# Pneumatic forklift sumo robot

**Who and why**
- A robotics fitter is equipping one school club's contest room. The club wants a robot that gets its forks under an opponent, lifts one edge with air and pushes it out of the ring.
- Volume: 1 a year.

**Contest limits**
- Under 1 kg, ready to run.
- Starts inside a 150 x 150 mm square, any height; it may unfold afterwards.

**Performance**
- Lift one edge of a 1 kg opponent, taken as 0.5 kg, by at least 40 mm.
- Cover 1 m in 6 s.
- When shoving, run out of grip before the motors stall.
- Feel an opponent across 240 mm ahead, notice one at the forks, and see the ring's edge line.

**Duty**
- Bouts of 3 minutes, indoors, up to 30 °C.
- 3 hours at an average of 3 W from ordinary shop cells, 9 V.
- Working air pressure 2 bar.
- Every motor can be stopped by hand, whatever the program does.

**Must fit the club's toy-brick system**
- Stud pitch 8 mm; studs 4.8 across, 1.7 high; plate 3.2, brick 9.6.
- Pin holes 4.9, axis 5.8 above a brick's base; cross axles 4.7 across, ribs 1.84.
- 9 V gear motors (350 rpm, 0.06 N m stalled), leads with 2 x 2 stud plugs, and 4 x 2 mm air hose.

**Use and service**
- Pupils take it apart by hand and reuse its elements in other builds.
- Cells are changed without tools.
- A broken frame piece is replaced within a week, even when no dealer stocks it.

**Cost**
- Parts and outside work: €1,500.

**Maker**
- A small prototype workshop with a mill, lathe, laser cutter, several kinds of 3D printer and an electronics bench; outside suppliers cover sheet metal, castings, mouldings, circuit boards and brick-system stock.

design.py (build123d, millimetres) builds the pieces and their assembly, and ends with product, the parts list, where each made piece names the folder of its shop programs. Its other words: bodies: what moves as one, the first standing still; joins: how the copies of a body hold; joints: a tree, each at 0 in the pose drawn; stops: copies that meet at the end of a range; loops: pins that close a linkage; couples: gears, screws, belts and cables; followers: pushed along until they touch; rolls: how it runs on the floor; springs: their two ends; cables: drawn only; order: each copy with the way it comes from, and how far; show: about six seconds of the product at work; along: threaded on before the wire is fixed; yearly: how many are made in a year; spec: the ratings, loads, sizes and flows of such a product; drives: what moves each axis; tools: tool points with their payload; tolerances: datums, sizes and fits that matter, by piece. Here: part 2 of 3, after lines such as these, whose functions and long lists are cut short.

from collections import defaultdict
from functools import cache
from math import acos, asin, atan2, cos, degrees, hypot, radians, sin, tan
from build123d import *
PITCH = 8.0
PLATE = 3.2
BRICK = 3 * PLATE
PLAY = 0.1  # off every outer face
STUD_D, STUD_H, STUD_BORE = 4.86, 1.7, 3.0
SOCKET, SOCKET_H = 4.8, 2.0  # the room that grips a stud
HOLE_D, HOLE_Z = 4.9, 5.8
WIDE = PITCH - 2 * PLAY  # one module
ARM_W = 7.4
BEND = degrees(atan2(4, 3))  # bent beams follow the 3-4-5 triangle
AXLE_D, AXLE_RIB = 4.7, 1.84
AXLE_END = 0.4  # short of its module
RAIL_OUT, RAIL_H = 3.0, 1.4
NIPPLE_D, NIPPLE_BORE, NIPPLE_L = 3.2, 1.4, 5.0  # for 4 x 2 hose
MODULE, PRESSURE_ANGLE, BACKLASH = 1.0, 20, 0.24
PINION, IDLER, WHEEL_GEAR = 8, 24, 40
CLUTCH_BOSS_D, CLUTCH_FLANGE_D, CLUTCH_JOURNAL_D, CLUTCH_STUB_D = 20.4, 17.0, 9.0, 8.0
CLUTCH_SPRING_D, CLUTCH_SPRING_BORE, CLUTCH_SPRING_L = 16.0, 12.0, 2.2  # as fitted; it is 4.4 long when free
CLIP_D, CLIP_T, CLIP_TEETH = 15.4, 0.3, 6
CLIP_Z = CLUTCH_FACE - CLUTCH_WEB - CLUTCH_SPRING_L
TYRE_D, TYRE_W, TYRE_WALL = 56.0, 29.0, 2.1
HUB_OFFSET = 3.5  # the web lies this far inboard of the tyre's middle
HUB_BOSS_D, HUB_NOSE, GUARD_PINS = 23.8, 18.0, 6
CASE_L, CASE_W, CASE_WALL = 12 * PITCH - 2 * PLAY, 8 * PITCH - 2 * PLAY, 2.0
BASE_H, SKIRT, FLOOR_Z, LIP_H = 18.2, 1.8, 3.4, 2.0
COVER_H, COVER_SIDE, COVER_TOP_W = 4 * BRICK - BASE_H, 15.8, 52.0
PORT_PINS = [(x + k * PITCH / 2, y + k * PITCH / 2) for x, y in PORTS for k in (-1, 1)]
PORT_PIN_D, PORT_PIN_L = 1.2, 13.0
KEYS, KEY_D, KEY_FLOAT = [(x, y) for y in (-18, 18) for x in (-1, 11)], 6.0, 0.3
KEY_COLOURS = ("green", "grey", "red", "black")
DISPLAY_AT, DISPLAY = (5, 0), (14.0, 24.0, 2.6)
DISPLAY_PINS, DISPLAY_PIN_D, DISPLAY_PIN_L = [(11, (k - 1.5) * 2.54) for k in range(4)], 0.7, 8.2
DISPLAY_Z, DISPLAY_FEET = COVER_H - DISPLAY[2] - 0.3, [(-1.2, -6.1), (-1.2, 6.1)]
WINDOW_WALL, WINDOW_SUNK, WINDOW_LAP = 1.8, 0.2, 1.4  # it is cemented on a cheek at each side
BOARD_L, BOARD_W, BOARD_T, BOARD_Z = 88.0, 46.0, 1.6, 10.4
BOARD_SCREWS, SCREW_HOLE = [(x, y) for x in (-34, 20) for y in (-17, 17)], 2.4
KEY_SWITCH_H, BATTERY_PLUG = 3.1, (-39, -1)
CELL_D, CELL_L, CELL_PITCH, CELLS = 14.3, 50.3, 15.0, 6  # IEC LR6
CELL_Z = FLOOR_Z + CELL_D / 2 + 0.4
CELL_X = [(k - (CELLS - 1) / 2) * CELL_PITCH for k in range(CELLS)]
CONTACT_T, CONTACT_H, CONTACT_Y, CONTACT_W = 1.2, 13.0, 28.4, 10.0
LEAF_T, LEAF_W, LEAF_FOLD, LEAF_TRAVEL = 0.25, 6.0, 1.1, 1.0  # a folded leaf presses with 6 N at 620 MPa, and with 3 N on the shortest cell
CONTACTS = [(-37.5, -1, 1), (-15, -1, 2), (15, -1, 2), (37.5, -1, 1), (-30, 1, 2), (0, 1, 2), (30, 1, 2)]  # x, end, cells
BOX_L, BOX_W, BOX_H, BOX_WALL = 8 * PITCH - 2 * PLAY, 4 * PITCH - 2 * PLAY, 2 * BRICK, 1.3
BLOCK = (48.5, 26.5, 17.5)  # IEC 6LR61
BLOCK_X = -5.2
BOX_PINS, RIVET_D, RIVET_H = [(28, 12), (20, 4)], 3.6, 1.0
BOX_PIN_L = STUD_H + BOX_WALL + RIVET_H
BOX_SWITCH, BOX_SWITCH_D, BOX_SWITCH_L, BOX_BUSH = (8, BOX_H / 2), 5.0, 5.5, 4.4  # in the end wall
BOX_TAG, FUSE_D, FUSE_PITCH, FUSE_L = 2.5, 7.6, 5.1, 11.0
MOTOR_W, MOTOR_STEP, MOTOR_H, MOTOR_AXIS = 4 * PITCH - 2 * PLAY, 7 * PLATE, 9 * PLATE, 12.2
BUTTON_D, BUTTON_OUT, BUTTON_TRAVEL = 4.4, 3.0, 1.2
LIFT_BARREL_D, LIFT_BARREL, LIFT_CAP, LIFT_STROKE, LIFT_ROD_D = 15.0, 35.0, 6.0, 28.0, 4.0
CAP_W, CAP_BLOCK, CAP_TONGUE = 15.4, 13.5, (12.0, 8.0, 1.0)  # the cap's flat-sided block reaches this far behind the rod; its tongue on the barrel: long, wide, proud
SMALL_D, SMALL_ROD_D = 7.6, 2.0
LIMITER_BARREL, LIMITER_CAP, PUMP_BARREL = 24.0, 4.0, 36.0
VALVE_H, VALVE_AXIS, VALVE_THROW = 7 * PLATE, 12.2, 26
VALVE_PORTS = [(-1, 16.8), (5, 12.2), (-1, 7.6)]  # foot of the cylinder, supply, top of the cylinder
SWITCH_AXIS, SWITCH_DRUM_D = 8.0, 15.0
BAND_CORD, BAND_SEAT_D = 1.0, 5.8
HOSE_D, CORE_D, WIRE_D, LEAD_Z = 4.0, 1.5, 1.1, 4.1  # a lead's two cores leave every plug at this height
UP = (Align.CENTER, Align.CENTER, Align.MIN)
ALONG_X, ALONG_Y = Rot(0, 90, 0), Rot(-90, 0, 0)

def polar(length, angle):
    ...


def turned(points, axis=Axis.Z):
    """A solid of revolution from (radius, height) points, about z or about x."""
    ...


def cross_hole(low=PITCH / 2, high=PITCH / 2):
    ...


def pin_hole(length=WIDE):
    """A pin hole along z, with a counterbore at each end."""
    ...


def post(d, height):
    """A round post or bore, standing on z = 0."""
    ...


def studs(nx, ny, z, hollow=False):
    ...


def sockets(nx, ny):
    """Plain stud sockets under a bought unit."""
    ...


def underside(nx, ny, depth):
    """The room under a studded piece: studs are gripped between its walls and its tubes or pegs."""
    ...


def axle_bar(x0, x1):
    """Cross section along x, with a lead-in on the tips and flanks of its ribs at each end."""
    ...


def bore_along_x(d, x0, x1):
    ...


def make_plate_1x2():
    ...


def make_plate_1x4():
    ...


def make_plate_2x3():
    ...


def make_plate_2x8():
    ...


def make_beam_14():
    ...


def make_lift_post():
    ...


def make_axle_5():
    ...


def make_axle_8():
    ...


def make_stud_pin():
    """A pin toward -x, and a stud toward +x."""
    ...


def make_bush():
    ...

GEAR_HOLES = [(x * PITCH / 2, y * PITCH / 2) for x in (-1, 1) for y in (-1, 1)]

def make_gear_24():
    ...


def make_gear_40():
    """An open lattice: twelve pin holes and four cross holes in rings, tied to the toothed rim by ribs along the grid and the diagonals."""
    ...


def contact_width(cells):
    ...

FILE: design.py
# ======================================================================== bought units, drawn to their outsides


def make_motor_case():
    """9 V gear motor 71427: shaft toward +x, contact studs on the step, slots for rails in both sides."""
    half = MOTOR_W / 2
    with BuildPart() as piece:
        Box(MOTOR_W, MOTOR_W, MOTOR_STEP, align=UP)
        with Locations((-PITCH, 0, 0)):
            Box(2 * PITCH - 2 * PLAY, MOTOR_W, MOTOR_H, align=UP)
        with BuildSketch(Plane.YZ.offset(-half)):
            with Locations((0, MOTOR_AXIS)):
                Circle(MOTOR_AXIS + PLATE - PLAY)
            Rectangle(2 * PITCH - 2 * PLAY, 2 * PITCH, mode=Mode.INTERSECT)
        extrude(amount=2 * PITCH + 1)
        add(Pos(PITCH, 0) * studs(2, 4, MOTOR_STEP, hollow=True))
        add(Pos(-PITCH, 0) * studs(2, 4, MOTOR_H))
        add(Pos(PITCH, 0) * underside(2, 4, SOCKET_H), mode=Mode.SUBTRACT)
        for side in (-1, 1):
            add(Pos(-PITCH, side * 1.5 * PITCH) * sockets(2, 1), mode=Mode.SUBTRACT)
            with Locations(*[(PITCH, side * half, k * PLATE - PLAY) for k in (1, 5)]):
                Box(2 * PITCH, 2 * RAIL_OUT + 0.2, RAIL_H + 2 * PLAY, align=UP, mode=Mode.SUBTRACT)
            # grooves in the side, latch windows in the belly, and a seam down the back
            with BuildSketch(Plane.XZ.offset(side * half)):
                with Locations(*[(4, k * PLATE + RAIL_H / 2) for k in (1, 3, 5)]):
                    SlotOverall(MOTOR_W, 2.6)
            extrude(amount=0.4, both=True, mode=Mode.SUBTRACT)
            with Locations((2.8 - half, side * 5.8, -PLATE)):
                Box(2.2, 3.4, 4.4, mode=Mode.SUBTRACT)
            with Locations((-half, side * (half - 1.1), 2)):
                Box(0.8, 0.6, MOTOR_H - 3, align=UP, mode=Mode.SUBTRACT)
        with Locations((-half, 0, 25)):
            with GridLocations(0, 2.4, 1, 12):
                Box(0.8, 1.2, 6, mode=Mode.SUBTRACT)
        with Locations(Pos(half, 0, MOTOR_AXIS) * ALONG_X):
            Cylinder(2.6, 2 * PITCH, mode=Mode.SUBTRACT)
        with Locations(Pos(half - PITCH + 1, 0, MOTOR_AXIS) * ALONG_X):
            Cylinder(4.1, 2.2, mode=Mode.SUBTRACT)
    return piece.part


def make_motor_shaft():
    """x = 0 is the middle of the module in front of the motor."""
    face = -PITCH / 2 - PLAY
    with BuildPart() as piece:
        add(axle_bar(face - 1, WIDE / 2))
        add(turned([(0, face - PITCH), (4, face - PITCH), (4, face - PITCH + 2), (2.5, face - PITCH + 2), (2.5, face), (0, face)], Axis.X))
    return piece.part


def make_lead_plug():
    """The lead leaves toward +x."""
    with BuildPart() as piece:
        Box(2 * PITCH - 2 * PLAY, 2 * PITCH - 2 * PLAY, 2 * PLATE, align=UP)
        add(studs(2, 2, 2 * PLATE, hollow=True))
        add(sockets(2, 2), mode=Mode.SUBTRACT)
        with Locations((PITCH - PLAY, 0, LEAD_Z)):
            Box(1, 2 * CORE_D + 2 * PLAY, CORE_D + 2 * PLAY, mode=Mode.SUBTRACT)
    return piece.part


def make_conducting_plate():
    with BuildPart() as piece:
        Box(3 * PITCH - 2 * PLAY, 2 * PITCH - 2 * PLAY, PLATE, align=UP)
        add(studs(3, 2, PLATE))
        add(sockets(3, 2), mode=Mode.SUBTRACT)
    return piece.part


def make_touch_switch():
    """Touch sensor 879: button toward +x, axle hole at the rear."""
    face = 1.5 * PITCH - PLAY
    with BuildPart() as piece:
        Box(2 * face, 2 * PITCH - 2 * PLAY, BRICK, align=UP)
        add(studs(3, 2, BRICK))
        add(underside(3, 2, SOCKET_H), mode=Mode.SUBTRACT)
        with Locations((0, 0, 1.6)):  # latch windows
            with GridLocations(2 * face, PITCH, 2, 2):
                Box(1.6, 2.4, 0.8, mode=Mode.SUBTRACT)
        add(Pos(-PITCH, 0, HOLE_Z) * ALONG_Y * cross_hole(PITCH, PITCH), mode=Mode.SUBTRACT)
        with Locations((face, 0, HOLE_Z - 1)):
            Box(1.2, 10, 7.6, mode=Mode.SUBTRACT)
        with Locations(Pos(face, 0, HOLE_Z) * ALONG_X):
            Cylinder(BUTTON_D / 2 + PLAY, 10, mode=Mode.SUBTRACT)
        with Locations(Pos(face - 5 - BUTTON_TRAVEL, 0, HOLE_Z) * ALONG_X):
            Cylinder(BUTTON_D / 2 + 0.8, 1 + BUTTON_TRAVEL, align=UP, mode=Mode.SUBTRACT)
    return piece.part


def make_touch_button():
    """x = 0 is the switch's face when the button is out."""
    r = BUTTON_D / 2
    with BuildPart() as piece:
        with BuildSketch():
            with BuildLine():
                Polyline((BUTTON_OUT, 0), (-5, 0), (-5, r + 0.7), (-4, r + 0.7), (-4, r), (BUTTON_OUT - r, r))
                RadiusArc((BUTTON_OUT - r, r), (BUTTON_OUT, 0), r)
            make_face()
        revolve(axis=Axis.X)
    return piece.part


def make_light_sensor():
    """Light sensor 2982: emitter and detector look along +x from a notch, where the floor can't touch them."""
    floor, notch = 2 * PITCH - PLAY - 2.5, (6.8, 4.6)
    with BuildPart() as piece:
        with Locations((0, 0, PLATE)):
            Box(4 * PITCH - 2 * PLAY, 2 * PITCH - 2 * PLAY, BRICK, align=UP)
        add(studs(4, 2, PLATE + BRICK))
        with Locations((floor + PITCH / 2, -2.2, PLATE)):
            Box(PITCH, *notch, align=UP, mode=Mode.SUBTRACT)
        with Locations(*[Pos(floor, y, 5.8) * ALONG_X for y in (-3.9, -0.5)]):
            Cone(1.5, 1.0, 1.8, align=UP)
    return piece.part


def make_light_sensor_base():
    with BuildPart() as piece:
        Box(4 * PITCH - 2 * PLAY, 2 * PITCH - 2 * PLAY, PLATE, align=UP)
        add(sockets(3, 1), mode=Mode.SUBTRACT)
    return piece.part


def nipple(place):
    """A hose nipple along z of place."""
    r, bore = NIPPLE_D / 2, NIPPLE_BORE / 2
    return place * turned([(0, -1), (r, -1), (r, NIPPLE_L - 0.5), (r - 0.4, NIPPLE_L), (bore, NIPPLE_L), (bore, 1), (0, 1)])


def eye(hole):
    """An eye about z at the origin, its neck toward -x."""
    with BuildPart() as piece:
        Cylinder(ARM_W / 2, WIDE)
        add(turned([(0, -6), (2.6, -6), (2.6, 0), (0, 0)], Axis.X))
        add(hole, mode=Mode.SUBTRACT)
    return piece.part


def piston_rod(rod_d, bore, x0, x1):
    """A rod along x with its piston at x0."""
    return turned([(0, x0), (bore / 2 - 0.05, x0), (bore / 2 - 0.05, x0 + 2), (rod_d / 2, x0 + 2), (rod_d / 2, x1), (0, x1)], Axis.X)


LIFT_BORE, LIFT_FLOOR, LIFT_PORTS = 13.0, LIFT_BARREL - LIFT_STROKE - 2, (2.5, LIFT_BARREL + LIFT_CAP / 2)
SMALL_BORE, SMALL_FLOOR = 5.6, 5.0


def make_lift_barrel():
    """Cylinder 2793: pivot about z at the origin, rod along +x, ports toward +y."""
    side = 2 * PITCH - 0.4
    with BuildPart() as piece:
        with Locations((1.5, 0, 0)):
            Box(11, side, side)
        add(bore_along_x(LIFT_BARREL_D, 0, LIFT_BARREL))
        add(nipple(Pos(LIFT_PORTS[0], side / 2) * ALONG_Y))
        add(bore_along_x(LIFT_BORE, LIFT_FLOOR, LIFT_BARREL), mode=Mode.SUBTRACT)
        add(cross_hole(PITCH, PITCH), mode=Mode.SUBTRACT)
    return piece.part


def make_lift_cap():
    """Round in front; behind, a flat-sided block that shields the upper nipple, and a tongue that runs down the barrel."""
    top, (long, wide, proud) = LIFT_BARREL + LIFT_CAP, CAP_TONGUE
    with BuildPart() as piece:
        with BuildSketch(Plane.YZ.offset(LIFT_BARREL)):
            Circle(CAP_W / 2)
            Rectangle(CAP_BLOCK, CAP_W, align=(Align.MIN, Align.CENTER))
        extrude(amount=LIFT_CAP)
        chamfer(piece.faces().sort_by(Axis.X)[-1].edges(), 0.4)
        with BuildPart():
            with BuildSketch(Plane.XZ):
                with Locations((LIFT_BARREL, 0)):
                    SlotOverall(2 * long, wide)
                    Rectangle(long, wide, align=(Align.MIN, Align.CENTER), mode=Mode.SUBTRACT)
            extrude(amount=-LIFT_BARREL_D)
            add(bore_along_x(LIFT_BARREL_D + 2 * proud, 0, LIFT_BARREL), mode=Mode.INTERSECT)
            add(bore_along_x(LIFT_BARREL_D, 0, LIFT_BARREL), mode=Mode.SUBTRACT)
        # a ring groove round the rod's gland, and the way of the hose, which is open on top behind a bridge
        add(turned([(4, top), (4, top - 0.4), (5.2, top - 0.4), (5.2, top)], Axis.X), mode=Mode.SUBTRACT)
        port = Pos(LIFT_PORTS[1], LIFT_BARREL_D / 2) * ALONG_Y
        add(port * post(HOSE_D + 4 * PLAY, CAP_BLOCK), mode=Mode.SUBTRACT)
        with Locations((LIFT_PORTS[1], LIFT_BARREL_D / 2)):
            Box(LIFT_CAP, 3.5, HOSE_D, align=(Align.MIN, Align.MIN, Align.CENTER), mode=Mode.SUBTRACT)
        add(nipple(port))
        add(bore_along_x(LIFT_ROD_D + PLAY, LIFT_BARREL, top), mode=Mode.SUBTRACT)
    return piece.part


def make_lift_rod():
    return piston_rod(LIFT_ROD_D, LIFT_BORE, LIFT_FLOOR, LIFT_SHUT - 6)


def make_rod_eye():
    return eye(cross_hole())


def small_barrel(length, ports, hole):
    """Barrel of the small cylinder and of the pump: pivot about z at the origin, rod along +x, ports toward -y."""
    with BuildPart() as piece:
        Cylinder(ARM_W / 2, WIDE)
        with Locations((5, 0, 0)):
            Box(10, ARM_W, WIDE)
        add(bore_along_x(SMALL_D - 0.4, 5, length))
        for x in ports:
            add(nipple(Pos(x, -SMALL_D / 2) * Rot(90, 0, 0)))
        add(bore_along_x(SMALL_BORE, SMALL_FLOOR, length - 1), mode=Mode.SUBTRACT)
        add(bore_along_x(SMALL_ROD_D + 0.1, length - 1, length), mode=Mode.SUBTRACT)
        add(hole, mode=Mode.SUBTRACT)
    return piece.part


LIMITER_PORTS, PUMP_PORT = (7.5, LIMITER_BARREL - 2), 7.5


def make_limiter_barrel():
    return small_barrel(LIMITER_BARREL, LIMITER_PORTS, pin_hole())


def make_limiter_cap():
    with BuildPart() as piece:
        with Locations((LIMITER_BARREL + LIMITER_CAP / 2, 0)):
            Box(LIMITER_CAP, ARM_W, ARM_W)
        add(bore_along_x(SMALL_ROD_D + 0.1, LIMITER_BARREL, LIMITER_BARREL + LIMITER_CAP), mode=Mode.SUBTRACT)
    return piece.part


def small_rod(length):
    """Eye at the origin, piston toward -x."""
    with BuildPart() as piece:
        add(eye(pin_hole()))
        add(piston_rod(SMALL_ROD_D, SMALL_BORE, -length, -5))
    return piece.part


def make_limiter_rod():
    return small_rod(LIMITER_SPAN - SMALL_FLOOR)


def make_pump_barrel():
    return small_barrel(PUMP_BARREL, [PUMP_PORT], cross_hole())


def make_pump_rod():
    return small_rod(39.0)


def make_valve_case():
    """Valve 4694: the lever swings about x in a slot toward -y; the ports face +x."""
    reach = PITCH * tan(radians(VALVE_THROW)) + AXLE_D / 2 / cos(radians(VALVE_THROW))
    with BuildPart() as piece:
        Box(WIDE, 2 * PITCH - 2 * PLAY, VALVE_H, align=UP)
        add(studs(1, 2, VALVE_H))
        add(sockets(1, 2), mode=Mode.SUBTRACT)
        with Locations((0, -PITCH / 2 - 0.5, VALVE_AXIS)):
            Box(AXLE_D + 0.3, PITCH - 1, 2 * reach, mode=Mode.SUBTRACT)
        with Locations(Pos(0, 0, VALVE_AXIS) * ALONG_X):
            Cylinder(4.1, AXLE_D + 0.3, mode=Mode.SUBTRACT)
            Cylinder(1.55, WIDE - 0.6, mode=Mode.SUBTRACT)
        for y, z in VALVE_PORTS:
            add(nipple(Pos(WIDE / 2, y, z) * ALONG_X))
    return piece.part


def make_valve_lever():
    """Turns about z; its axle end points along +x."""
    with BuildPart() as piece:
        Cylinder(4, AXLE_D + 0.1)
        Cylinder(1.5, WIDE - 0.8)
        add(axle_bar(0, 2.5 * PITCH - PLAY))
    return piece.part


def make_switch_case():
    """Reversing switch 6551: a drum about y between two pads for plugs."""
    with BuildPart() as piece:
        Box(6 * PITCH - 2 * PLAY, 2 * PITCH - 2 * PLAY, PLATE, align=UP)
        Box(SWITCH_DRUM_D, 2 * PITCH - 2 * PLAY, SWITCH_AXIS, align=UP)
        with Locations(Pos(0, 0, SWITCH_AXIS) * ALONG_Y):
            Cylinder(SWITCH_DRUM_D / 2, 2 * PITCH - 2 * PLAY)
            Cylinder(SWITCH_DRUM_D / 2 - 1.9, 12.2, mode=Mode.SUBTRACT)
            Cylinder(3.6, 2 * PITCH, mode=Mode.SUBTRACT)
        for end in (-1, 1):
            add(Pos(end * 2 * PITCH, 0) * studs(2, 2, PLATE))
        add(sockets(6, 2), mode=Mode.SUBTRACT)
    return piece.part


def make_switch_drum():
    with BuildPart() as piece:
        Cylinder(SWITCH_DRUM_D / 2 - 2, 12)
        Cylinder(3.5, 2 * PITCH - 2 * PLAY)
        add(cross_hole(PITCH, PITCH), mode=Mode.SUBTRACT)
    return piece.part


def make_limiter_band():
    """A stretched loop of round cord in the xy plane, over seats at the origin and along x."""
    r = (BAND_SEAT_D + BAND_CORD) / 2
    with BuildPart() as piece:
        with BuildLine() as loop:
            Line((0, r), (LIMITER_SPAN, r))
            ThreePointArc((LIMITER_SPAN, r), (LIMITER_SPAN + r, 0), (LIMITER_SPAN, -r))
            Line((LIMITER_SPAN, -r), (0, -r))
            ThreePointArc((0, -r), (-r, 0), (0, r))
        with BuildSketch(Plane.YZ):
            with Locations((r, 0)):
                Circle(BAND_CORD / 2)
        sweep(path=loop.line)
    return piece.part


def make_whisker_band():
    """Crossed between its seats, so that both strands wrap round the whisker block when the whisker is stowed."""
    r = (BAND_SEAT_D + BAND_CORD) / 2
    wrap, apart = 180 - degrees(acos(2 * r / WHISKER_BAND_SPAN)), Vector(0, 0, 0.55 * BAND_CORD)
    near = [polar(r, 180 + wrap * k / 3) - apart * k / 3 for k in range(-3, 4)]
    far = [Vector(WHISKER_BAND_SPAN - p.X, -p.Y, p.Z) for p in near]
    ways = (far[0] - near[0]).normalized(), (near[-1] - far[-1]).normalized()
    with BuildPart() as piece:
        for start, seat, tangents in ((near[0], far, ways), (far[-1], near[::-1], ways[::-1])):
            with BuildLine() as strand:
                Line(start, seat[0])
                Spline(*seat, tangents=tangents)
            with BuildSketch(Plane(start, z_dir=tangents[0])):
                Circle(BAND_CORD / 2)
            sweep(path=strand.line)
    return piece.part


def make_clutch_spring():
    with BuildPart() as piece:
        Cylinder(CLUTCH_SPRING_D / 2, CLUTCH_SPRING_L, align=UP)
        Cylinder(CLUTCH_SPRING_BORE / 2, CLUTCH_SPRING_L, align=UP, mode=Mode.SUBTRACT)
    return piece.part


def make_clutch_clip():
    """A washer whose teeth bite into the hub's stub."""
    with BuildPart() as piece:
        with BuildSketch():
            Circle(CLIP_D / 2)
            Circle(CLUTCH_STUB_D / 2 - 0.03, mode=Mode.SUBTRACT)
            with PolarLocations(CLUTCH_STUB_D / 2, CLIP_TEETH):
                Rectangle(3.2, 0.8, mode=Mode.SUBTRACT)
        extrude(amount=CLIP_T)
    return piece.part


def make_aa_cell():
    with BuildPart() as piece:
        Cylinder(CELL_D / 2, CELL_L - 1.2, align=UP)
        Cylinder(2.55, CELL_L, align=UP)
    return piece.part


def cell_contact(cells):
    """Spring strip: a folded foot, and for each cell a leaf that rises, folds over and presses toward +y; both are drawn relaxed."""
    back, axis, nose = -CONTACT_T / 2, CELL_Z - FLOOR_Z, CONTACT_Y - CELL_L / 2 + LEAF_TRAVEL - LEAF_T / 2
    with BuildPart() as piece:
        with BuildSketch(Plane.YZ):
            Polygon((back, 0), (-back, 0), (-back, 2.8), (-back - LEAF_T, 2.8), (-back - LEAF_T, LEAF_T), (back + LEAF_T, LEAF_T), (back + LEAF_T, 4), (back, 4), align=None)
        extrude(amount=contact_width(cells) / 2, both=True)
        for k in range(cells):
            with BuildSketch(Plane.YZ.offset((k - (cells - 1) / 2) * CELL_PITCH)):
                with BuildLine():
                    stem = Line((back + LEAF_T / 2, 3), (back + LEAF_T / 2, CONTACT_H))
                    fold = JernArc(stem @ 1, stem % 1, LEAF_FOLD, -155)
                    Polyline(fold @ 1, (nose, axis + 0.5), (nose, axis - 0.5), (nose - 1.2, axis - 1.8))
                    offset(amount=LEAF_T / 2)
                make_face()
            extrude(amount=LEAF_W / 2, both=True)
    return piece.part


def make_cell_bridge():
    return cell_contact(2)


def make_cell_terminal():
    return cell_contact(1)


def make_key_switch():
    with BuildPart() as piece:
        Box(6, 6, KEY_SWITCH_H - 0.8, align=UP)
        Cylinder(1.5, KEY_SWITCH_H, align=UP)
    return piece.part


def make_display():
    """It stands on the board, on its row of pins and two feet."""
    stand = DISPLAY_Z - BOARD_Z - BOARD_T
    with BuildPart() as piece:
        Box(*DISPLAY, align=UP)
        with Locations(*[(x - DISPLAY_AT[0], y, -DISPLAY_PIN_L) for x, y in DISPLAY_PINS]):
            Cylinder(DISPLAY_PIN_D / 2, DISPLAY_PIN_L, align=UP)
        with Locations(*[(x - DISPLAY_AT[0], y, -stand) for x, y in DISPLAY_FEET]):
            Cylinder(0.7, stand, align=UP)
    return piece.part


def make_board_screw():
    return turned([(0, -6.5), (1.1, -6.5), (1.1, 0), (2.1, 0), (2.1, 1.1), (1.4, 1.8), (0, 1.8)])


def make_block_battery():
    with BuildPart() as piece:
        with Locations((-1, 0, 0)):
            Box(BLOCK[0] - 2, *BLOCK[1:], align=UP)
        with Locations(*[Pos(BLOCK[0] / 2 - 2, y, BLOCK[2] / 2) * ALONG_X for y in (-6.35, 6.35)]):
            Cylinder(3.5, 2, align=UP)
    return piece.part


def make_battery_snap():
    """Along z, the way it is pushed on."""
    with BuildPart() as piece:
        with BuildSketch():
            SlotOverall(24, 12, rotation=90)
        extrude(amount=3)
        with GridLocations(0, 12.7, 1, 2):
            Cylinder(3.47, 1.5, align=UP, mode=Mode.SUBTRACT)
    return piece.part


def make_box_switch():
    """Its body bears on the inside of the wall at z = 0, and its threaded bush points along +z."""
    with BuildPart() as piece:
        with Locations((0, 0, -BOX_SWITCH_L)):
            Box(6, 8, BOX_SWITCH_L, align=UP)
        Cylinder(BOX_SWITCH_D / 2, BOX_BUSH, align=UP)
        Cylinder(1.3, BOX_BUSH + 2, align=UP)
        with Locations(*[(0, k * BOX_TAG, -BOX_SWITCH_L - 2) for k in (-1, 1)]):
            Box(0.5, 2, 2, align=UP)
    return piece.part


def make_switch_nut():
    with BuildPart() as piece:
        with BuildSketch():
            RegularPolygon(4, 6, major_radius=False)
            Circle(BOX_SWITCH_D / 2, mode=Mode.SUBTRACT)
        extrude(amount=2.5)
    return piece.part


def make_box_fuse():
    """A disc about z, with two leads along +y; the origin is the end of one of them."""
    with BuildPart() as piece:
        with Locations((FUSE_PITCH / 2, -FUSE_L)):
            Cylinder(FUSE_D / 2, 3)
        with Locations(*[Pos(x, -FUSE_L) * ALONG_Y for x in (0, FUSE_PITCH)]):
            Cylinder(0.25, FUSE_L, align=UP)
    return piece.part

# ======================================================================== where the axes lie

RIGHT, LEFT = -1, 1
SIDES = {RIGHT: "right", LEFT: "left"}
AXLE_Z = TYRE_D / 2


def level(n):
    """The height of the nth plate above the underside of the lowest rails."""
    return AXLE_Z - HOLE_Z + n * PLATE


def meshed(teeth, angle, mate):
    """How a gear of mate teeth stands, level with and beyond one that stands at angle."""
    return (180 - teeth * angle) % 360 / mate


def bearing(v):
    return degrees(atan2(v.Y, v.X))


def swing(a, b, c):
    """The angle between the sides a and b of a triangle."""
    return degrees(acos((a * a + b * b - c * c) / (2 * a * b)))


WHEEL_X = MODULE * (WHEEL_GEAR + IDLER) / 2
MOTOR_X = -WHEEL_X - MODULE * (WHEEL_GEAR + PINION) / 2
WEB_Y = 6.5 * PITCH

# The lift, as (x, z)
ARM_ANGLE, LINK_ANGLE = 27.4, -33
ARM_PIVOT = Vector(WHEEL_X, AXLE_Z + 4 * PITCH)
ARM_HOLES = [ARM_PIVOT + polar(5 * PITCH, ARM_ANGLE) + polar(k * PITCH, ARM_ANGLE - BEND) for k in (1, 2, 3)]
HANGER = ARM_HOLES[2]
HORN_ANGLE = ARM_ANGLE - BEND + 90
ROD_PIN = ARM_HOLES[1] + polar(2 * PITCH, HORN_ANGLE)
LIFT_FOOT = Vector(7.5 * PITCH, level(6) + HOLE_Z)
LIFT_SHUT, LIFT_AIM = (ROD_PIN - LIFT_FOOT).length, bearing(ROD_PIN - LIFT_FOOT)
LIFT_SIDES = (ROD_PIN - ARM_PIVOT).length, (LIFT_FOOT - ARM_PIVOT).length
LIFT_RANGE = swing(*LIFT_SIDES, LIFT_SHUT + LIFT_STROKE) - swing(*LIFT_SIDES, LIFT_SHUT)
HINGE, STOP_PIN = (HANGER + polar(k * PITCH, LINK_ANGLE) for k in (1, 2))
HEEL = HINGE - polar(2 * PITCH, 90 - BEND) - Vector(0, 6 * PITCH)

# The whiskers
WHISKER_X, WHISKER_Y, BRACKET_Z = 7 * PITCH, 6 * PITCH, level(10) + HOLE_Z
WHISKER_Z, WHISKER_ANGLE = BRACKET_Z + PITCH, 49.5
WHISKER_RANGE, HOOK_AT = 180 - WHISKER_ANGLE, 0.75 * PITCH - 1.5 * PLAY  # stowed, it points straight back
ANCHOR = Vector(3.5 * PITCH, 6.25 * PITCH, level(13) + HOLE_Z)
BAND_HOOK = Vector(WHISKER_X, WHISKER_Y, WHISKER_Z) + polar(PITCH, WHISKER_ANGLE - 90) - polar(HOOK_AT, WHISKER_ANGLE)
WHISKER_BAND_SPAN = (BAND_HOOK - ANCHOR).length

# The air module, as (y, z)
SHAFT_Z = level(26) + MOTOR_AXIS
VALVE_Y, LAY_Y, PUMP_Y = -5 * PITCH, -3 * PITCH, 4 * PITCH
VALVE_ANGLE = 180 - VALVE_THROW
PUMP_X, PUMP_FOOT = -2.5 * PITCH, Vector(-2 * PITCH, level(33) + HOLE_Z)  # high up, to leave room for a finger over the keys
CRANK_PIN = Vector(PUMP_Y, SHAFT_Z) + Vector(GEAR_HOLES[2])
SWITCH_PIVOT, LIMITER_ANGLE = Vector(2 * PITCH, level(37) + SWITCH_AXIS), 111
LIMITER_FOOT = Vector(LAY_Y, level(33) + HOLE_Z)
LIMITER_TOP = SWITCH_PIVOT + polar(3 * PITCH, LIMITER_ANGLE) + polar(3 * PITCH, LIMITER_ANGLE + BEND)
LIMITER_SPAN, LIMITER_AIM = (LIMITER_TOP - LIMITER_FOOT).length, bearing(LIMITER_TOP - LIMITER_FOOT)
LIMITER_STROKE = LIMITER_BARREL - 3 - SMALL_FLOOR
LIMITER_SIDES = (LIMITER_TOP - SWITCH_PIVOT).length, (LIMITER_FOOT - SWITCH_PIVOT).length
LIMITER_RANGE = swing(*LIMITER_SIDES, LIMITER_SPAN + LIMITER_STROKE) - swing(*LIMITER_SIDES, LIMITER_SPAN)

# Controller, cage and tank
CASE = Pos(-3 * PITCH, 0, level(8))
COVER = CASE * Pos(0, 0, BASE_H)
BOX = Pos(-6 * PITCH, 0, level(23)) * Rot(0, 0, 90)
DECK_Z = level(20) + HOLE_Z
UPRIGHT_X, PILLAR_X, ROOF_Z, TANK_Z = -5 * PITCH, 6 * PITCH, DECK_Z + 8 * PITCH, DECK_Z + 6 * PITCH

# ======================================================================== building it, piece by piece

ABOVE, BELOW, AHEAD, BEHIND, WITH_LAST = (0, 0, 1), (0, 0, -1), (1, 0, 0), (-1, 0, 0), None
CLEAR = 160  # a move that takes any piece outside the robot
places, at, bodies, joins, order = defaultdict(list), {}, defaultdict(list), [], []
steps, tops, bottoms = [order], [], []


def step(way):
    return {"path": [list(move) for move in way]} if isinstance(way, list) else {"from": list(way), "travel": CLEAR}


def pinned(a, b):
    """A pin is tight in its hole, and its barbs catch behind it."""
    joins.extend([a, b, join] for join in ("press", "snap"))


def put(piece, place, way, body="chassis", on=(), join="press", snaps=()):
    """One more copy of a piece: where it sits, the way it comes from, the body it moves with, what it grips and what it is pinned to."""
    places[piece].append(place)
    copy = f"{piece}-{len(places[piece])}"
    at[copy] = place
    bodies[body].append(copy)
    joins.extend([copy, other, join] for other in on)
    for other in snaps:
        pinned(copy, other)
    if way is WITH_LAST:
        steps[-1][-1]["put"].append(copy)
    else:
        steps[-1].append({"put": [copy], **step(way)})
    return copy


def begin_group():
    steps.append([])


def end_group(name, way):
    steps[-2].extend([{"group": name, "steps": steps[-1]}, {"put": ["@" + name], **step(way)}])
    steps.pop()


def studded(copy, xs, ys, base=None, top=None):
    """Notes a piece's sockets at level base and its studs at level top, and joins it to the pieces that these meet."""
    cells = {(i, j) for i in range(min(xs), max(xs)) for j in range(min(ys), max(ys))}
    for mine, theirs, height in ((bottoms, tops, base), (tops, bottoms, top)):
        if height is not None:
            joins.extend([copy, other, "press"] for other, n, grid in theirs if n == height and grid & cells)
            mine.append((copy, height, cells))
    return copy


def lay(kind, colour, xs, ys, n, side=1, way=ABOVE, turn=None):
    """A studded piece over the studs xs by ys, on level n."""
    ys = [side * y for y in ys]
    nx, ny = abs(xs[1] - xs[0]), abs(ys[1] - ys[0])
    size = {"Plate": "{}x{}", "Brick": "{}x{}", "Holed plate": "{}x{}", "Beam": "{1}", "Axle beam": "{1}"}.get(kind, "").format(*sorted((nx, ny)))
    high = {"Lead plug": 2, "Brick": 3, "Beam": 3, "Axle beam": 3, "Column": 5}.get(kind, 1)
    place = Pos(sum(xs) * PITCH / 2, sum(ys) * PITCH / 2, level(n)) * Rot(0, 0, 90 * (ny > nx) if turn is None else turn)
    return studded(put(" ".join(filter(None, (kind, size, colour))), place, way), xs, ys, n, n + high)


def plug(xs, ys, n, turn, side=1, way=ABOVE):
    return lay("Lead plug", "", xs, ys, n, side, way, turn)


def outward(side):
    return (0, side, 0)


def across(point, y, side=1, roll=0):
    """An axle or pin across the robot through (x, z), its +x toward that side."""
    return Plane((point[0], y, point[1]), outward(side), (cos(radians(roll)), 0, sin(radians(roll)))).location


def lengthwise(point, x, way=1, roll=0):
    """An axle or pin along the robot through (y, z)."""
    return Plane((x, point[0], point[1]), (way, 0, 0), (0, cos(radians(roll)), sin(radians(roll)))).location


def sideways(point, y, angle, over=False):
    """A flat piece in a plane along the robot, from (x, z) at angle; over: turned over."""
    return Plane((point[0], y, point[1]), (cos(radians(angle)), 0, sin(radians(angle))), outward(1 if over else -1)).location

def crosswise(point, x, angle):
    """A flat piece in a plane across the robot, from (y, z) at angle."""
    return Plane((x, point[0], point[1]), (0, cos(radians(angle)), sin(radians(angle))), AHEAD).location


def body_of(copy):
    return next(name for name, copies in bodies.items() if copy in copies)


def fit(piece, shaft, x, way):
    """A bush, gear or hub pushed on a shaft, x from the shaft's middle."""
    flat = piece.startswith(("Gear", "Hub", "Clutch"))
    return put(piece, at[shaft] * Pos(x, 0, 0) * (ALONG_X if flat else Pos()), way, body_of(shaft), [shaft])


def xy(v):
    return v.X, v.Y


def motor(xs, ys, n, turn, way, body, roll):
    """A gear motor over the studs xs by ys, its shaft toward turn."""
    place = Pos(sum(xs) * PITCH / 2, sum(ys) * PITCH / 2, level(n)) * Rot(0, 0, turn)
    case = studded(put("Motor case", place, way), xs, ys, n)
    for end, top in ((1, 7), (-1, 9)):
        middle = (place * Pos(end * PITCH, 0)).position / PITCH
        dx, dy = (1, 2) if turn == 180 else (2, 1)
        studded(case, (round(middle.X - dx), round(middle.X + dx)), (round(middle.Y - dy), round(middle.Y + dy)), top=n + top)
    return case, put("Motor shaft", place * Pos(2.5 * PITCH, 0, MOTOR_AXIS) * Rot(roll, 0, 0), WITH_LAST, body)


def touch_switch(xs, ys, n, side, way, body, pressed=0.0):
    ys = [side * y for y in ys]
    place = Pos(sum(xs) * PITCH / 2, sum(ys) * PITCH / 2, level(n))
    case = studded(put("Touch switch", place, way), xs, ys, n, n + 3)
    return case, put("Touch button", place * Pos(1.5 * PITCH - PLAY - pressed, 0, HOLE_Z), WITH_LAST, body)


def tie_together(x, y, lower, upper):
    """A thin beam, pinned to the back of a frame of the air module, locks its stack."""
    tie = put("Thin liftarm 5", crosswise((y, level(23) + HOLE_Z), x - PITCH / 4, 90), BEHIND)
    for n, held in ((23, lower), (33, upper)):
        put("Short pin", lengthwise((y, level(n) + HOLE_Z), x, -1), BEHIND, on=[tie], snaps=[held])


named = {}  # copies that the joints and drives refer to

# ---- Rails, light sensor and half-axles
rail = lay("Beam", "black", (-5, 9), (1, 2), 0, RIGHT)
stud_pin = put("Stud pin", across((8 * PITCH, AXLE_Z), -PITCH), outward(LEFT), snaps=[rail])
LIGHT = Plane((8 * PITCH, PLAY - PITCH, AXLE_Z - PITCH), BELOW, outward(LEFT)).location
put("Light sensor base", LIGHT, outward(LEFT), on=[stud_pin])
light = put("Light sensor", LIGHT, WITH_LAST)
lay("Plate", "dark grey", (-1, 1), (-4, 4), 3)
lay("Beam", "black", (-5, 9), (1, 2), 0, LEFT, BELOW)
put("Plate 1x2 grey", LIGHT * Pos(PITCH, PITCH / 2, PLATE + BRICK), outward(LEFT), on=[light])
for s, name in SIDES.items():
    lay("Beam", "black", (-5, 9), (3, 4), 0, s, BELOW)
    named["post", s] = put("Lift post", sideways(xy(ARM_PIVOT), s * 2.5 * PITCH, -90), ABOVE)
    wheel_roll = meshed(PINION, 0, WHEEL_GEAR)
    for part, x, length, roll in (("rear wheel", -WHEEL_X, 8, wheel_roll), ("idler", 0, 5, 0), ("front wheel", WHEEL_X, 8, wheel_roll)):
        body, inner = f"{name} {part}", (0.5,) if part == "front wheel" else (0.5, 2.5)
        bushes = [put("Bush grey", across((x, AXLE_Z), s * y * PITCH, s, roll), BELOW, body) for y in inner]
        shaft = named[part, s] = put(f"Axle {length} black", across((x, AXLE_Z), s * length * PITCH / 2, s, roll), outward(s), body, bushes)
        named[part, "gear", s] = fit("Gear 24" if part == "idler" else "Gear 40", shaft, (4.5 - length / 2) * PITCH, outward(s))
        if part != "idler":
            fit("Bush grey", shaft, 1.5 * PITCH, outward(s))

# ---- Under the front: the fork switches
for s, name in SIDES.items():
    for xs, ys in (((3, 7), (1, 2)), ((3, 6), (3, 4))):  # the short plate leaves the plug's lead a way out
        lay("Plate", "grey", xs, ys, -1, s, BELOW)
    lay("Plate", "dark grey", (5, 7), (1, 4), -2, s, BELOW)
    for n in (-1, -2):
        lay("Plate", "grey", (8, 9), (1, 2), n, s, BELOW)
    named["fork plug", s] = plug((7, 9), (2, 4), -2, 180, s, BELOW)
    lay("Brick", "black", (7, 9), (2, 3), 0, s)
    named["fork switch", s] = touch_switch((6, 9), (2, 4), -5, s, BELOW, f"{name} fork button")
lay("Plate", "grey", (6, 7), (-4, 4), -6, way=BELOW)

# ---- The drive motors. Stalled through a whole bout of three minutes, a motor (3 W, 42 g) warms by about 20 K, and so stays under the 55 C at which the resin softens
lay("Plate", "grey", (-4, -3), (-4, 4), 3)
for s, name in SIDES.items():
    for n, way in ((-1, BELOW), (3, ABOVE)):
        lay("Rail plate", "", (-5, -4), (2, 4), n, s, way, 90)
    named["drive", s] = motor((-9, -5), (0, 4 * s), -2, 90 * s, BEHIND, f"{name} pinion", 0)
    named["pinion", s] = fit("Gear 8", named["drive", s][1], 0, outward(s))
    named["drive plug", s] = plug((-8, -6), (2, 4), 5, 180, s)
for xs in ((-9, -8), (-6, -5)):
    lay("Plate", "grey", xs, (-3, 3), -3, way=BELOW)
    lay("Plate", "grey", xs, (-2, 2), 7)
lay("Holed plate", "grey", (-8, -6), (-4, 4), 7)

# ---- Upper rails and bumper
for s in SIDES:
    lay("Plate", "grey", (1, 7), (1, 2), 3, s)
    for xs, n in (((-5, -3), 4), ((-1, 1), 4), ((6, 8), 3), ((6, 8), 4)):
        lay("Plate", "grey", xs, (3, 4), n, s)
    named["upper rail", s] = lay("Beam", "black", (-6, 8), (3, 4), 5, s)
    for n in (3, 4):
        lay("Plate", "grey", (8, 9), (1, 9), n, s)
    lay("Beam", "black", (8, 9), (4, 8), 0, s, BELOW)
    lay("Beam", "black", (8, 9), (1, 9), 5, s)
    lay("Brick", "black", (7, 8), (1, 2), 3, s)
for s in SIDES:
    strut = named["strut", s] = put("Liftarm 7", sideways((5 * PITCH, AXLE_Z + 2 * PITCH), s * 2.5 * PITCH, 90), ABOVE)
    for x, held in ((4 * PITCH, named["post", s]), (5 * PITCH, strut)):
        put("Stop pin blue", across((x, AXLE_Z + 2 * PITCH), s * 2 * PITCH, -s), [(0, -s * 2 * PITCH, 0), (0, 0, CLEAR)], on=[held], snaps=[named["upper rail", s]])

# ---- The lift cylinder on its two bearing blocks
begin_group()
CYLINDER = sideways(xy(LIFT_FOOT), 0, LIFT_AIM)
lift_barrel = put("Lift barrel", CYLINDER, ABOVE, "lift barrel")
lift_cap = put("Lift cap", CYLINDER, WITH_LAST, "lift barrel")
lift_rod = put("Lift rod", CYLINDER, WITH_LAST, "lift rod")
rod_eye = put("Rod eye", CYLINDER * Pos(LIFT_SHUT, 0), WITH_LAST, "lift rod")
put("Axle 4 black", across(xy(LIFT_FOOT), 0, 1, LIFT_AIM), outward(LEFT), "lift barrel", [lift_barrel])
for s in SIDES:
    lay("Beam", "black", (7, 8), (1, 2), 6, s, outward(s))
end_group("lift cylinder", ABOVE)
for s in SIDES:
    for xs, ys, n in (((8, 9), (1, 4), 8), ((6, 8), (2, 4), 8), ((6, 7), (2, 4), 9)):
        lay("Plate", "grey", xs, ys, n, s)
    lay("Plate", "grey", (7, 9), (1, 4), 9, s)

# ---- The lift arm
for s in SIDES:
    begin_group()
    arm = named["arm", s] = put("Bent beam 4x6", sideways(xy(ARM_PIVOT), s * 1.5 * PITCH, ARM_ANGLE, True), ABOVE, "lift arm")
    pins = [put("Pin black", across(xy(hole), s * 2 * PITCH, s), outward(s), "lift arm", snaps=[arm]) for hole in ARM_HOLES[:2]]
    put("Lift horn", sideways(xy(ARM_HOLES[1] + polar(3 * PITCH, HORN_ANGLE)), s * 2.5 * PITCH, HORN_ANGLE + 180, True), outward(s), "lift arm", snaps=pins)
    end_group(f"{SIDES[s]} arm", ABOVE)
put("Axle 6 black", across(xy(ARM_PIVOT), 0, 1, ARM_ANGLE), outward(RIGHT), "lift arm", [named["arm", s] for s in SIDES])
collars = [put("Half bush", across(xy(ROD_PIN), s * 0.75 * PITCH, 1, LIFT_AIM), ABOVE, "lift rod") for s in SIDES]
rod_axle = put("Axle 8 black", across(xy(ROD_PIN), 0, 1, LIFT_AIM), outward(RIGHT), "lift rod", [rod_eye, *collars])
for s in SIDES:
    fit("Bush grey", rod_axle, s * 3.5 * PITCH, outward(s))

# ---- Whisker switches, brackets and columns
for s, name in SIDES.items():
    for colour, xs, ys, n in (("black", (3, 6), (3, 4), 8), ("grey", (3, 6), (3, 5), 9), ("grey", (3, 5), (3, 5), 10), ("grey", (3, 5), (3, 5), 11), ("black", (3, 5), (3, 5), 12)):
        lay("Plate", colour, xs, ys, n, s)
    seat = lay("Axle beam", "black", (5, 6), (3, 5), 10, s)
    stub = put("Axle 3 black", lengthwise((s * 4 * PITCH, BRACKET_Z), 6.5 * PITCH), AHEAD, on=[seat])
    fit("Half bush", stub, -PITCH / 4, AHEAD)
    put("Whisker bracket", Pos(WHISKER_X, s * WHISKER_Y, BRACKET_Z) * Rot(0, 0, -90 * s), AHEAD, on=[stub])
    fit("Half bush", stub, 1.25 * PITCH, AHEAD)
    switch, _ = named["whisker switch", s] = touch_switch((3, 6), (3, 5), 13, s, ABOVE, f"{name} whisker button", BUTTON_TRAVEL)
    anchor = put("Axle 4 black", across((ANCHOR.X, ANCHOR.Z), s * 4.5 * PITCH, s), outward(s), on=[switch])
    fit("Half bush", anchor, -1.75 * PITCH, [(0, -s * 4.05, 0), (0, 0, CLEAR)])
    fit("Bush grey", anchor, PITCH, outward(s))
    fit("Half bush", anchor, 1.75 * PITCH, outward(s))

    # the whisker's holder
    body, heading = f"{name} whisker", s * WHISKER_ANGLE
    PIVOT = Pos(WHISKER_X, s * WHISKER_Y, WHISKER_Z) * Rot(0, 0, heading - s * 90)
    FEELER = PIVOT * Pos(PITCH, 0) * Rot(0, 0, s * 90)
    spindle = put("Pivot pin", PIVOT * Pos(0, 0, -PITCH / 2) * Rot(0, -90, 0), [(0, 0, -2 * PITCH), (0, s * CLEAR, 0)], body)
    begin_group()
    out = tuple(polar(1, heading))
    block = put("Whisker block", PIVOT, ABOVE, body, snaps=[spindle])
    finger = put("Axle 4 black", FEELER, out, body, [block])
    fit("Half bush", finger, -HOOK_AT, tuple(-v for v in out))
    named["finger", s] = fit("Bush grey", finger, AXLE_END + WIDE / 2 - 2 * PITCH, tuple(-v for v in out))
    fit("Half bush", finger, 0.75 * PITCH, out)
    named["sleeve", s] = put("Straight connector", FEELER * Pos(2.5 * PITCH, 0) * Rot(90, 0, 0), out, body, [finger])
    end_group(body, ABOVE)
    ends = [Vector(p.X, s * p.Y, p.Z) for p in (ANCHOR, BAND_HOOK)]
    pull = ends[1] - ends[0]
    named["whisker band", s] = put("Whisker band", Plane(ends[0], pull, pull.cross(Vector(ABOVE))).location, ABOVE), *ends
    steps[-1][-1] = {"put": steps[-1][-1]["put"], "in_place": "wound"}

    lay("Conducting plate", "", (4, 6), (4, 7), 16, s)
    named["whisker plug", s] = plug((4, 6), (5, 7), 17, -90 * s, s)
    lay("Plate", "grey", (3, 6), (3, 4), 16, s)
    for kind, colour, n in (("Column", "", 10), ("Round plate", "", 15), ("Plate", "grey", 16)):
        lay(kind, colour, (8, 9), (3, 4), n, s)
    lay("Beam", "black", (3, 9), (3, 4), 17, s)

# ---- The controller. For new cells the two blue deck pins, the whiskers' outer plugs and the cylinder's hoses are pulled off, all from outside;
# the upper works then lift with the cover and tip back on the slack of the other leads
begin_group()
base = studded(put("Controller base", CASE, ABOVE), (-9, 3), (-3, 3), 8)
contacts = [put("Cell bridge" if count == 2 else "Cell terminal", CASE * Pos(x, end * CONTACT_Y, FLOOR_Z) * Rot(0, 0, 90 + 90 * end), ABOVE, on=[base]) for x, end, count in CONTACTS]
cell_terminals = [copy for copy in contacts if "terminal" in copy]  # plus, minus
for k, x in enumerate(CELL_X):
    put("AA cell", CASE * Pos(x, 0, CELL_Z) * Rot(90 * (-1) ** k, 0, 0) * Pos(0, 0, -CELL_L / 2), ABOVE)
begin_group()
cover = put("Controller cover", COVER, ABOVE, on=[base], join="snap")
for xs in ((-6, -4), (0, 2)):
    studded(cover, xs, (-3, 3), top=20)
put("Infrared window", COVER * Plane((CASE_L / 2 - WINDOW_SUNK, 0, COVER_H), outward(RIGHT), BEHIND).location, AHEAD, on=[cover], join="glue")
port_pins = [put("Port pin", COVER * Pos(*p, COVER_H + STUD_H - PORT_PIN_L), ABOVE, on=[cover]) for p in PORT_PINS]
for colour, key in zip(KEY_COLOURS, KEYS):
    put(f"Key {colour}", COVER * Pos(*key, COVER_H - CASE_WALL - KEY_FLOAT), BELOW)
begin_group()
board = put("Controller board", COVER * Pos(0, 0, BOARD_Z), ABOVE, on=port_pins, join="solder")
put("Display", COVER * Pos(*DISPLAY_AT, DISPLAY_Z), ABOVE, on=[board], join="solder")
for key in KEYS:
    put("Key switch", COVER * Pos(*key, BOARD_Z + BOARD_T), ABOVE, on=[board], join="solder")
end_group("board", BELOW)
for screw in BOARD_SCREWS:
    put("Board screw", COVER * Pos(*screw, BOARD_Z) * Rot(180, 0, 0), BELOW)
end_group("cover", ABOVE)
end_group("controller", ABOVE)
for kind, xs, turns in (("output", (-6, -4), (180, 0, 180)), ("input", (0, 2), (180, 0, 180))):
    for s, turn in zip((LEFT, 0, RIGHT), turns):
        named[kind, s] = plug(xs, (2 * s - 1, 2 * s + 1), 20, turn)
        joins.extend([named[kind, s], port_pins.pop(0), "press"] for pole in "+-")
for s, n in ((RIGHT, 22), (LEFT, 24)):  # stacked on the right whisker's plug
    named["fork input", s] = plug((0, 2), (-3, -1), n, 90)

# ---- The deck
for s in SIDES:
    deck = named["deck", s] = lay("Beam", "black", (-7, 9), (3, 4), 20, s)
    put("Stop pin blue", across((5 * PITCH, DECK_Z), s * 4 * PITCH, s), outward(s), on=[deck], snaps=[named["strut", s]])

# ---- The air module: pump and valve drive
beam_a = lay("Beam", "black", (-1, 0), (-7, 7), 23)
motor_seat = lay("Beam", "black", (2, 3), (1, 3), 23)
lay_roll = meshed(IDLER, VALVE_ANGLE, PINION)
valve_motor = motor((-1, 3), (-2, 2), 26, 180, ABOVE, "valve motor", -meshed(IDLER, lay_roll, IDLER))
pump_motor = motor((-1, 3), (2, 6), 26, 180, ABOVE, "pump crank", 0)
crank = fit("Gear 24", pump_motor[1], 0, BEHIND)
begin_group()
clutch_hub = fit("Clutch hub", valve_motor[1], 0, BEHIND)
clutch = put("Clutch ring", at[clutch_hub], AHEAD, "clutch ring")
clutch_spring = put("Clutch spring", at[clutch_hub] * Pos(0, 0, CLIP_Z), AHEAD, "valve motor")
put("Clutch clip", at[clutch_hub] * Pos(0, 0, CLIP_Z - CLIP_T), AHEAD, "valve motor", [clutch_hub], "clamp")
end_group("clutch gear", BEHIND)
for n in (26, 27):
    lay("Plate", "grey", (-1, 0), (-6, -2), n)
lay("Beam", "black", (-1, 0), (-6, -2), 28)
for ys, n in (((-6, -2), 31), ((-7, -3), 32)):
    lay("Plate", "grey", (-1, 0), ys, n)
tie_together(-PITCH, -6 * PITCH, beam_a, lay("Beam", "black", (-1, 0), (-7, -1), 33))
begin_group()
beam_b = lay("Beam", "black", (2, 3), (-6, -2), 23)
for kind, colour, n in (("Plate", "grey", 26), ("Plate", "grey", 27), ("Beam", "black", 28), ("Plate", "grey", 31), ("Plate", "grey", 32)):
    lay(kind, colour, (2, 3), (-4, -2), n)
valve_case = studded(put("Valve case", Pos(2.5 * PITCH, VALVE_Y, level(26)), ABOVE), (2, 3), (-6, -4), 26, 33)
LEVER = crosswise((VALVE_Y, SHAFT_Z), 2.5 * PITCH, VALVE_ANGLE)
valve_lever = put("Valve lever", LEVER, WITH_LAST, "valve lever")
tie_together(2 * PITCH, VALVE_Y, beam_b, lay("Beam", "black", (2, 3), (-6, -2), 33))
end_group("valve frame", ABOVE)
LAYSHAFT = lengthwise((LAY_Y, SHAFT_Z), PITCH / 2, 1, lay_roll)  # it runs in both frames
lay_pinion = put("Gear 8", LAYSHAFT * ALONG_X, ABOVE, "layshaft")
lay_shaft = put("Axle 5 black", LAYSHAFT, BEHIND, "layshaft", [lay_pinion])
lay_gear = fit("Gear 24", lay_shaft, -2 * PITCH, BEHIND)
along_lever = (0, *xy(polar(1, VALVE_ANGLE)))
valve_gear = put("Gear 24", lengthwise((VALVE_Y, SHAFT_Z), PITCH / 2, 1, VALVE_ANGLE) * ALONG_X, outward(RIGHT), "valve lever")
begin_group()
knob = put("End connector", LEVER * Pos(3 * PITCH, 0) * Rot(0, 0, 180), ABOVE, "valve lever", [valve_lever])
knob_pin = put("Axle pin", lengthwise(xy(Vector(VALVE_Y, SHAFT_Z) + polar(3 * PITCH, VALVE_ANGLE)), 2 * PITCH, -1, VALVE_ANGLE), BEHIND, "valve lever", snaps=[knob])
valve_arm = put("Valve arm", crosswise((VALVE_Y, SHAFT_Z), 1.25 * PITCH, VALVE_ANGLE), BEHIND, "valve lever", [knob_pin])
end_group("valve arm", along_lever)
valve_shaft = put("Axle 5 black", lengthwise((VALVE_Y, SHAFT_Z), -PITCH / 2, 1, VALVE_ANGLE), BEHIND, "valve lever", [valve_gear, valve_arm])
fit("Bush grey", valve_shaft, -2 * PITCH, BEHIND)

PUMP_AIM = bearing(CRANK_PIN - PUMP_FOOT)
collar = put("Half bush", lengthwise(xy(PUMP_FOOT), PITCH / 4, 1, PUMP_AIM), ABOVE, "pump barrel")
pump_axle = put("Axle 4 black", lengthwise(xy(PUMP_FOOT), -PITCH, 1, PUMP_AIM), BEHIND, "pump barrel", [collar])
fit("Bush grey", pump_axle, -PITCH / 2, BEHIND)
pump_barrel = put("Pump barrel", crosswise(xy(PUMP_FOOT), PUMP_X, PUMP_AIM), BEHIND, "pump barrel", [pump_axle])
put("Pump rod", crosswise(xy(CRANK_PIN), PUMP_X, PUMP_AIM), WITH_LAST, "pump rod")
put("Pivot pin", lengthwise(xy(CRANK_PIN), PUMP_X + PITCH / 2), BEHIND, "pump crank", snaps=[crank])

# ---- The pressure limiter
named["valve plug"] = plug((-1, 1), (-1, 1), 33, 90)  # both leads leave to the left, away from the gears
named["pump plug"] = plug((-1, 1), (3, 5), 33, 90)
for n in (35, 36):
    lay("Plate", "grey", (1, 3), (-2, 6), n)
for xs, ys in (((-1, 0), (-7, -3)), ((2, 3), (-6, -2))):
    lay("Plate", "grey", xs, ys, 36)
    lay("Brick", "black", xs, ys, 37)
lay("Beam", "black", (2, 3), (4, 6), 37)
SWITCH = Pos(PITCH, SWITCH_PIVOT.X, level(37)) * Rot(0, 0, 90)
switch_case = studded(put("Switch case", SWITCH, ABOVE), (0, 2), (-1, 5), 37)
drum = put("Switch drum", crosswise(xy(SWITCH_PIVOT), PITCH, LIMITER_ANGLE), WITH_LAST, "limiter arm")
for s, ys in zip(SIDES, ((-1, 1), (3, 5))):
    studded(switch_case, (0, 2), ys, top=38)
    named["switch plug", s] = plug((0, 2), ys, 38, 180)
LIMITER = crosswise(xy(LIMITER_FOOT), PITCH, LIMITER_AIM) * Rot(180, 0, 0)
limiter_barrel = put("Limiter barrel", LIMITER, ABOVE, "limiter barrel")
put("Limiter cap", LIMITER, WITH_LAST, "limiter barrel")
put("Limiter rod", LIMITER * Pos(LIMITER_SPAN, 0), WITH_LAST, "limiter rod")
SEAT_X = (PITCH / 4, 1.75 * PITCH)
BAND_X = [x + k * BAND_CORD / 2 for x in SEAT_X for k in (-1, 1)]
seats = [put("Half bush", lengthwise(xy(LIMITER_FOOT), x, 1, -BEND), ABOVE) for x in SEAT_X]
foot_axle = put("Axle 5 black", lengthwise(xy(LIMITER_FOOT), 1.5 * PITCH, 1, -BEND), BEHIND, on=seats)
OFF_THE_FRONT = [(PITCH + 0.2, 0, 0), (0, 0, CLEAR)]
brace_pin = put("Pin black", lengthwise((2 * PITCH, level(23) + HOLE_Z), 3 * PITCH), OFF_THE_FRONT, snaps=[motor_seat])
put("Bent beam 4x6", crosswise(xy(LIMITER_FOOT), 3.5 * PITCH, -BEND), OFF_THE_FRONT, on=[foot_axle], snaps=[brace_pin])  # carries the front of the motors
switch_axle = put("Axle 4 black", lengthwise(xy(SWITCH_PIVOT), PITCH, 1, LIMITER_ANGLE), BEHIND, "limiter arm", [drum])
arms = [put("Limiter arm", crosswise(xy(SWITCH_PIVOT), x, LIMITER_ANGLE), way, "limiter arm", [switch_axle]) for x, way in ((-PITCH / 2, BEHIND), (2.5 * PITCH, AHEAD))]
seats = [put("Half bush", lengthwise(xy(LIMITER_TOP), x, 1, LIMITER_ANGLE + BEND), ABOVE, "limiter arm") for x in SEAT_X]
put("Axle 4 black", lengthwise(xy(LIMITER_TOP), PITCH, 1, LIMITER_ANGLE + BEND), BEHIND, "limiter arm", [*arms, *seats])
limiter_bands = [put("Limiter band", crosswise(xy(LIMITER_FOOT), x, LIMITER_AIM), ABOVE) for x in BAND_X]
steps[-1][-len(BAND_X) :] = [{"put": [copy], "in_place": "wound"} for copy in limiter_bands]

# ---- Battery box and tank. The block is changed with the uprights unpinned and the tank lifted off
begin_group()
floor = studded(put("Battery floor", BOX, ABOVE), (-8, -4), (-4, 4), 23)
begin_group()
block_battery = put("Block battery", BOX * Pos(BLOCK_X, 0, PLATE), ABOVE)
snap = put("Battery snap", BOX * Pos(BLOCK_X + BLOCK[0] / 2 - 1.5, 0, PLATE + BLOCK[2] / 2) * ALONG_X, outward(LEFT), on=[block_battery])
end_group("battery", ABOVE)
begin_group()
hood = studded(put("Battery box", BOX * Pos(0, 0, PLATE), ABOVE, on=[floor]), (-8, -4), (-4, 4), top=30)
box_pins = [put("Box pin", BOX * Pos(*p, PLATE + BOX_H + STUD_H - BOX_PIN_L), ABOVE, on=[hood], join="stake") for p in BOX_PINS]
WALL = BOX * Pos(0, 0, PLATE) * Pos(BOX_L / 2 - BOX_WALL, *BOX_SWITCH) * ALONG_X
box_switch = put("Box switch", WALL, [(0, -PITCH, 0), (0, 0, -CLEAR)])
put("Switch nut", WALL * Pos(0, 0, BOX_WALL), outward(LEFT))
box_fuse = put("Box fuse", WALL * Pos(0.5, 1.5 - BOX_TAG, -BOX_SWITCH_L - 1.2), BELOW, on=[box_switch], join="solder")
end_group("hood", ABOVE)
end_group("battery box", ABOVE)
named["battery plug"] = plug((-8, -6), (2, 4), 30, 90)
joins.extend([named["battery plug"], stud, "press"] for stud in box_pins)
lay("Plate", "grey", (-6, -4), (-2, 2), 30)
for n in (30, 31):
    lay("Plate", "grey", (-7, -6), (-2, 2), n)
tank = studded(put("Air tank", Plane((UPRIGHT_X, 0, TANK_Z), BEHIND, outward(LEFT)).location, ABOVE), (-6, -4), (-2, 2), 31)
TEE = Plane((-2.25 * PITCH, -4 * PITCH, LIMITER_FOOT.Y), ABOVE, outward(LEFT)).location
tee = put("Hose tee", TEE, ABOVE)  # it hangs on its three hoses

# ---- The cage
for s, name in SIDES.items():
    pins = [
        put("Pin black", across((UPRIGHT_X, DECK_Z), s * 4 * PITCH, s), outward(s), snaps=[named["deck", s]]),
        put("Axle pin", across((UPRIGHT_X, TANK_Z), s * 4 * PITCH, -s), outward(s), on=[tank]),
    ]
    upright = put("Liftarm 15", sideways((UPRIGHT_X, DECK_Z - 4 * PITCH), s * 4.5 * PITCH, 90), outward(s), snaps=pins)
    put("Stop pin black", across((UPRIGHT_X, DECK_Z - 2 * PITCH), s * 5 * PITCH, s), outward(s), on=[upright], snaps=[cover])
    begin_group()
    pillar = put("Cage pillar", sideways((PILLAR_X, DECK_Z), s * 4.5 * PITCH, 90), ABOVE)
    pins = [
        put("Pin black", across((3 * PITCH, ROOF_Z), s * 5 * PITCH, s), outward(s), snaps=[pillar]),
        put("Axle pin", across((2 * PITCH, ROOF_Z), s * 5 * PITCH, -s), outward(s), on=[pillar]),
    ]
    roof = lay("Beam", "black", (-6, 4), (5, 6), 40, s, outward(s))
    for held in pins:
        pinned(roof, held)
    end_group(f"{name} roof rail", ABOVE)
    put("Stop pin black", across((UPRIGHT_X, ROOF_Z), s * 6 * PITCH, s), outward(s), on=[roof], snaps=[upright])
    put("Foot pin", across((PILLAR_X, DECK_Z), s * 4 * PITCH, s), [(0, -s * 2 * PITCH, 0), (0, 0, CLEAR)], on=[named["deck", s], pillar])

# ---- The fork carriage and its hanger links
begin_group()
heel_axle = put("Axle 8 black", across(xy(HEEL), 0), ABOVE, "carriage")
for s, name in SIDES.items():
    back = named["carriage beam", s] = put("Carriage beam", sideways(xy(HEEL), s * 1.5 * PITCH, 90, True), outward(s), "carriage", [heel_axle])
    put("Hinge pin", across(xy(HINGE), s * 2 * PITCH, -s, 90 - BEND), outward(s), "carriage", [back])
    pins = [put("Pin black", across((HEEL.X, HEEL.Y + k * PITCH), s * 2 * PITCH, s), outward(s), "carriage", snaps=[back]) for k in (2, 4)]
    begin_group()
    FOOT = Pos(HEEL.X, s * 2.5 * PITCH, HEEL.Y - HOLE_Z)
    stack = named["fork", s] = [put("Tine", FOOT, ABOVE, "carriage")]
    for piece, n in (("Plate 1x2", 3), ("Plate 1x2", 4), ("Beam 2", 5), ("Plate 1x2", 8), ("Plate 1x2", 9), ("Beam 2", 10)):
        stack.append(put(f"{piece} grey", FOOT * Pos(0, 0, n * PLATE), ABOVE, "carriage", [stack[-1]], snaps=[pins.pop(0)] if piece == "Beam 2" else []))
    end_group(f"{name} fork", outward(s))
    fit("Bush grey", heel_axle, s * 3.5 * PITCH, outward(s))
end_group("carriage", AHEAD)
hanger_axle = put("Axle 6 black", across(xy(HANGER), 0, 1, LINK_ANGLE), outward(RIGHT), "hanger")
for s, name in SIDES.items():
    begin_group()
    link = put("Hanger link", sideways(xy(HANGER), s * 2.5 * PITCH, LINK_ANGLE), ABOVE, "hanger", [hanger_axle])
    named["stop pin", s] = put("Pin grey", across(xy(STOP_PIN), s * 2 * PITCH, s), outward(-s), "hanger", snaps=[link])
    end_group(f"{name} hanger link", [(0, s * 1.5 * PITCH, 0), (CLEAR, 0, 0)])

# ---- The whisker rods and the wheels
for s, name in SIDES.items():
    sleeve = named["sleeve", s]
    put(f"Whisker {name}", at[sleeve] * Pos(1.5 * PITCH, 0) * Rot(-90, 0, 0), tuple(polar(1, s * WHISKER_ANGLE)), body_of(sleeve), [sleeve])
    for part in ("rear wheel", "front wheel"):
        begin_group()
        hub = fit("Hub", named[part, s], WEB_Y - 4 * PITCH, ABOVE)
        named[part, "tyre", s] = put("Tyre", at[hub] * Pos(0, 0, HUB_OFFSET), outward(s), body_of(hub), [hub])
        for k in range(GUARD_PINS):
            put("Long pin", at[hub] * Pos(polar(PITCH, 360 * k / GUARD_PINS)) * Pos(0, 0, PITCH / 2) * Rot(0, -90, 0), outward(s), body_of(hub), snaps=[hub])
        end_group(f"{name} {part}", outward(s))

COLOURS = {"black": "black plastic", "dark grey": "#66625c plastic", "grey": "#b4b6b4 plastic", "yellow": "#f7c517 plastic", "blue": "#1480dc plastic", "white": "#f2f2ee plastic", "green": "#1e8c50 plastic", "red": "#c8281e plastic"}


def shape_of(piece):
    """The name of a piece's shape, without its colour."""
    colour = next((c for c in COLOURS if piece.endswith(" " + c)), None)
    return (piece[: -len(colour) - 1] if colour else piece).lower().replace(" ", "_")


def placed(piece, shape):
    return [place * shape for place in places[piece]]


if __name__ == "__main__":
    assembly = Compound(children=[
        *placed("Beam 14 black", make_beam_14()),  # Beam 14 black
        *placed("Stud pin", make_stud_pin()),  # Stud pin
        *placed("Light sensor base", make_light_sensor_base()),  # Light sensor base
        *placed("Light sensor", make_light_sensor()),  # Light sensor
        *placed("Plate 2x8 dark grey", make_plate_2x8()),  # Plate 2x8 dark grey
        *placed("Plate 1x2 grey", make_plate_1x2()),  # Plate 1x2 grey
        *placed("Lift post", make_lift_post()),  # Lift post
        *placed("Bush grey", make_bush()),  # Bush grey
        *placed("Axle 8 black", make_axle_8()),  # Axle 8 black
        *placed("Gear 40", make_gear_40()),  # Gear 40
        *placed("Axle 5 black", make_axle_5()),  # Axle 5 black
        *placed("Gear 24", make_gear_24()),  # Gear 24
        *placed("Plate 1x4 grey", make_plate_1x4()),  # Plate 1x4 grey
        *placed("Plate 2x3 dark grey", make_plate_2x3()),  # Plate 2x3 dark grey
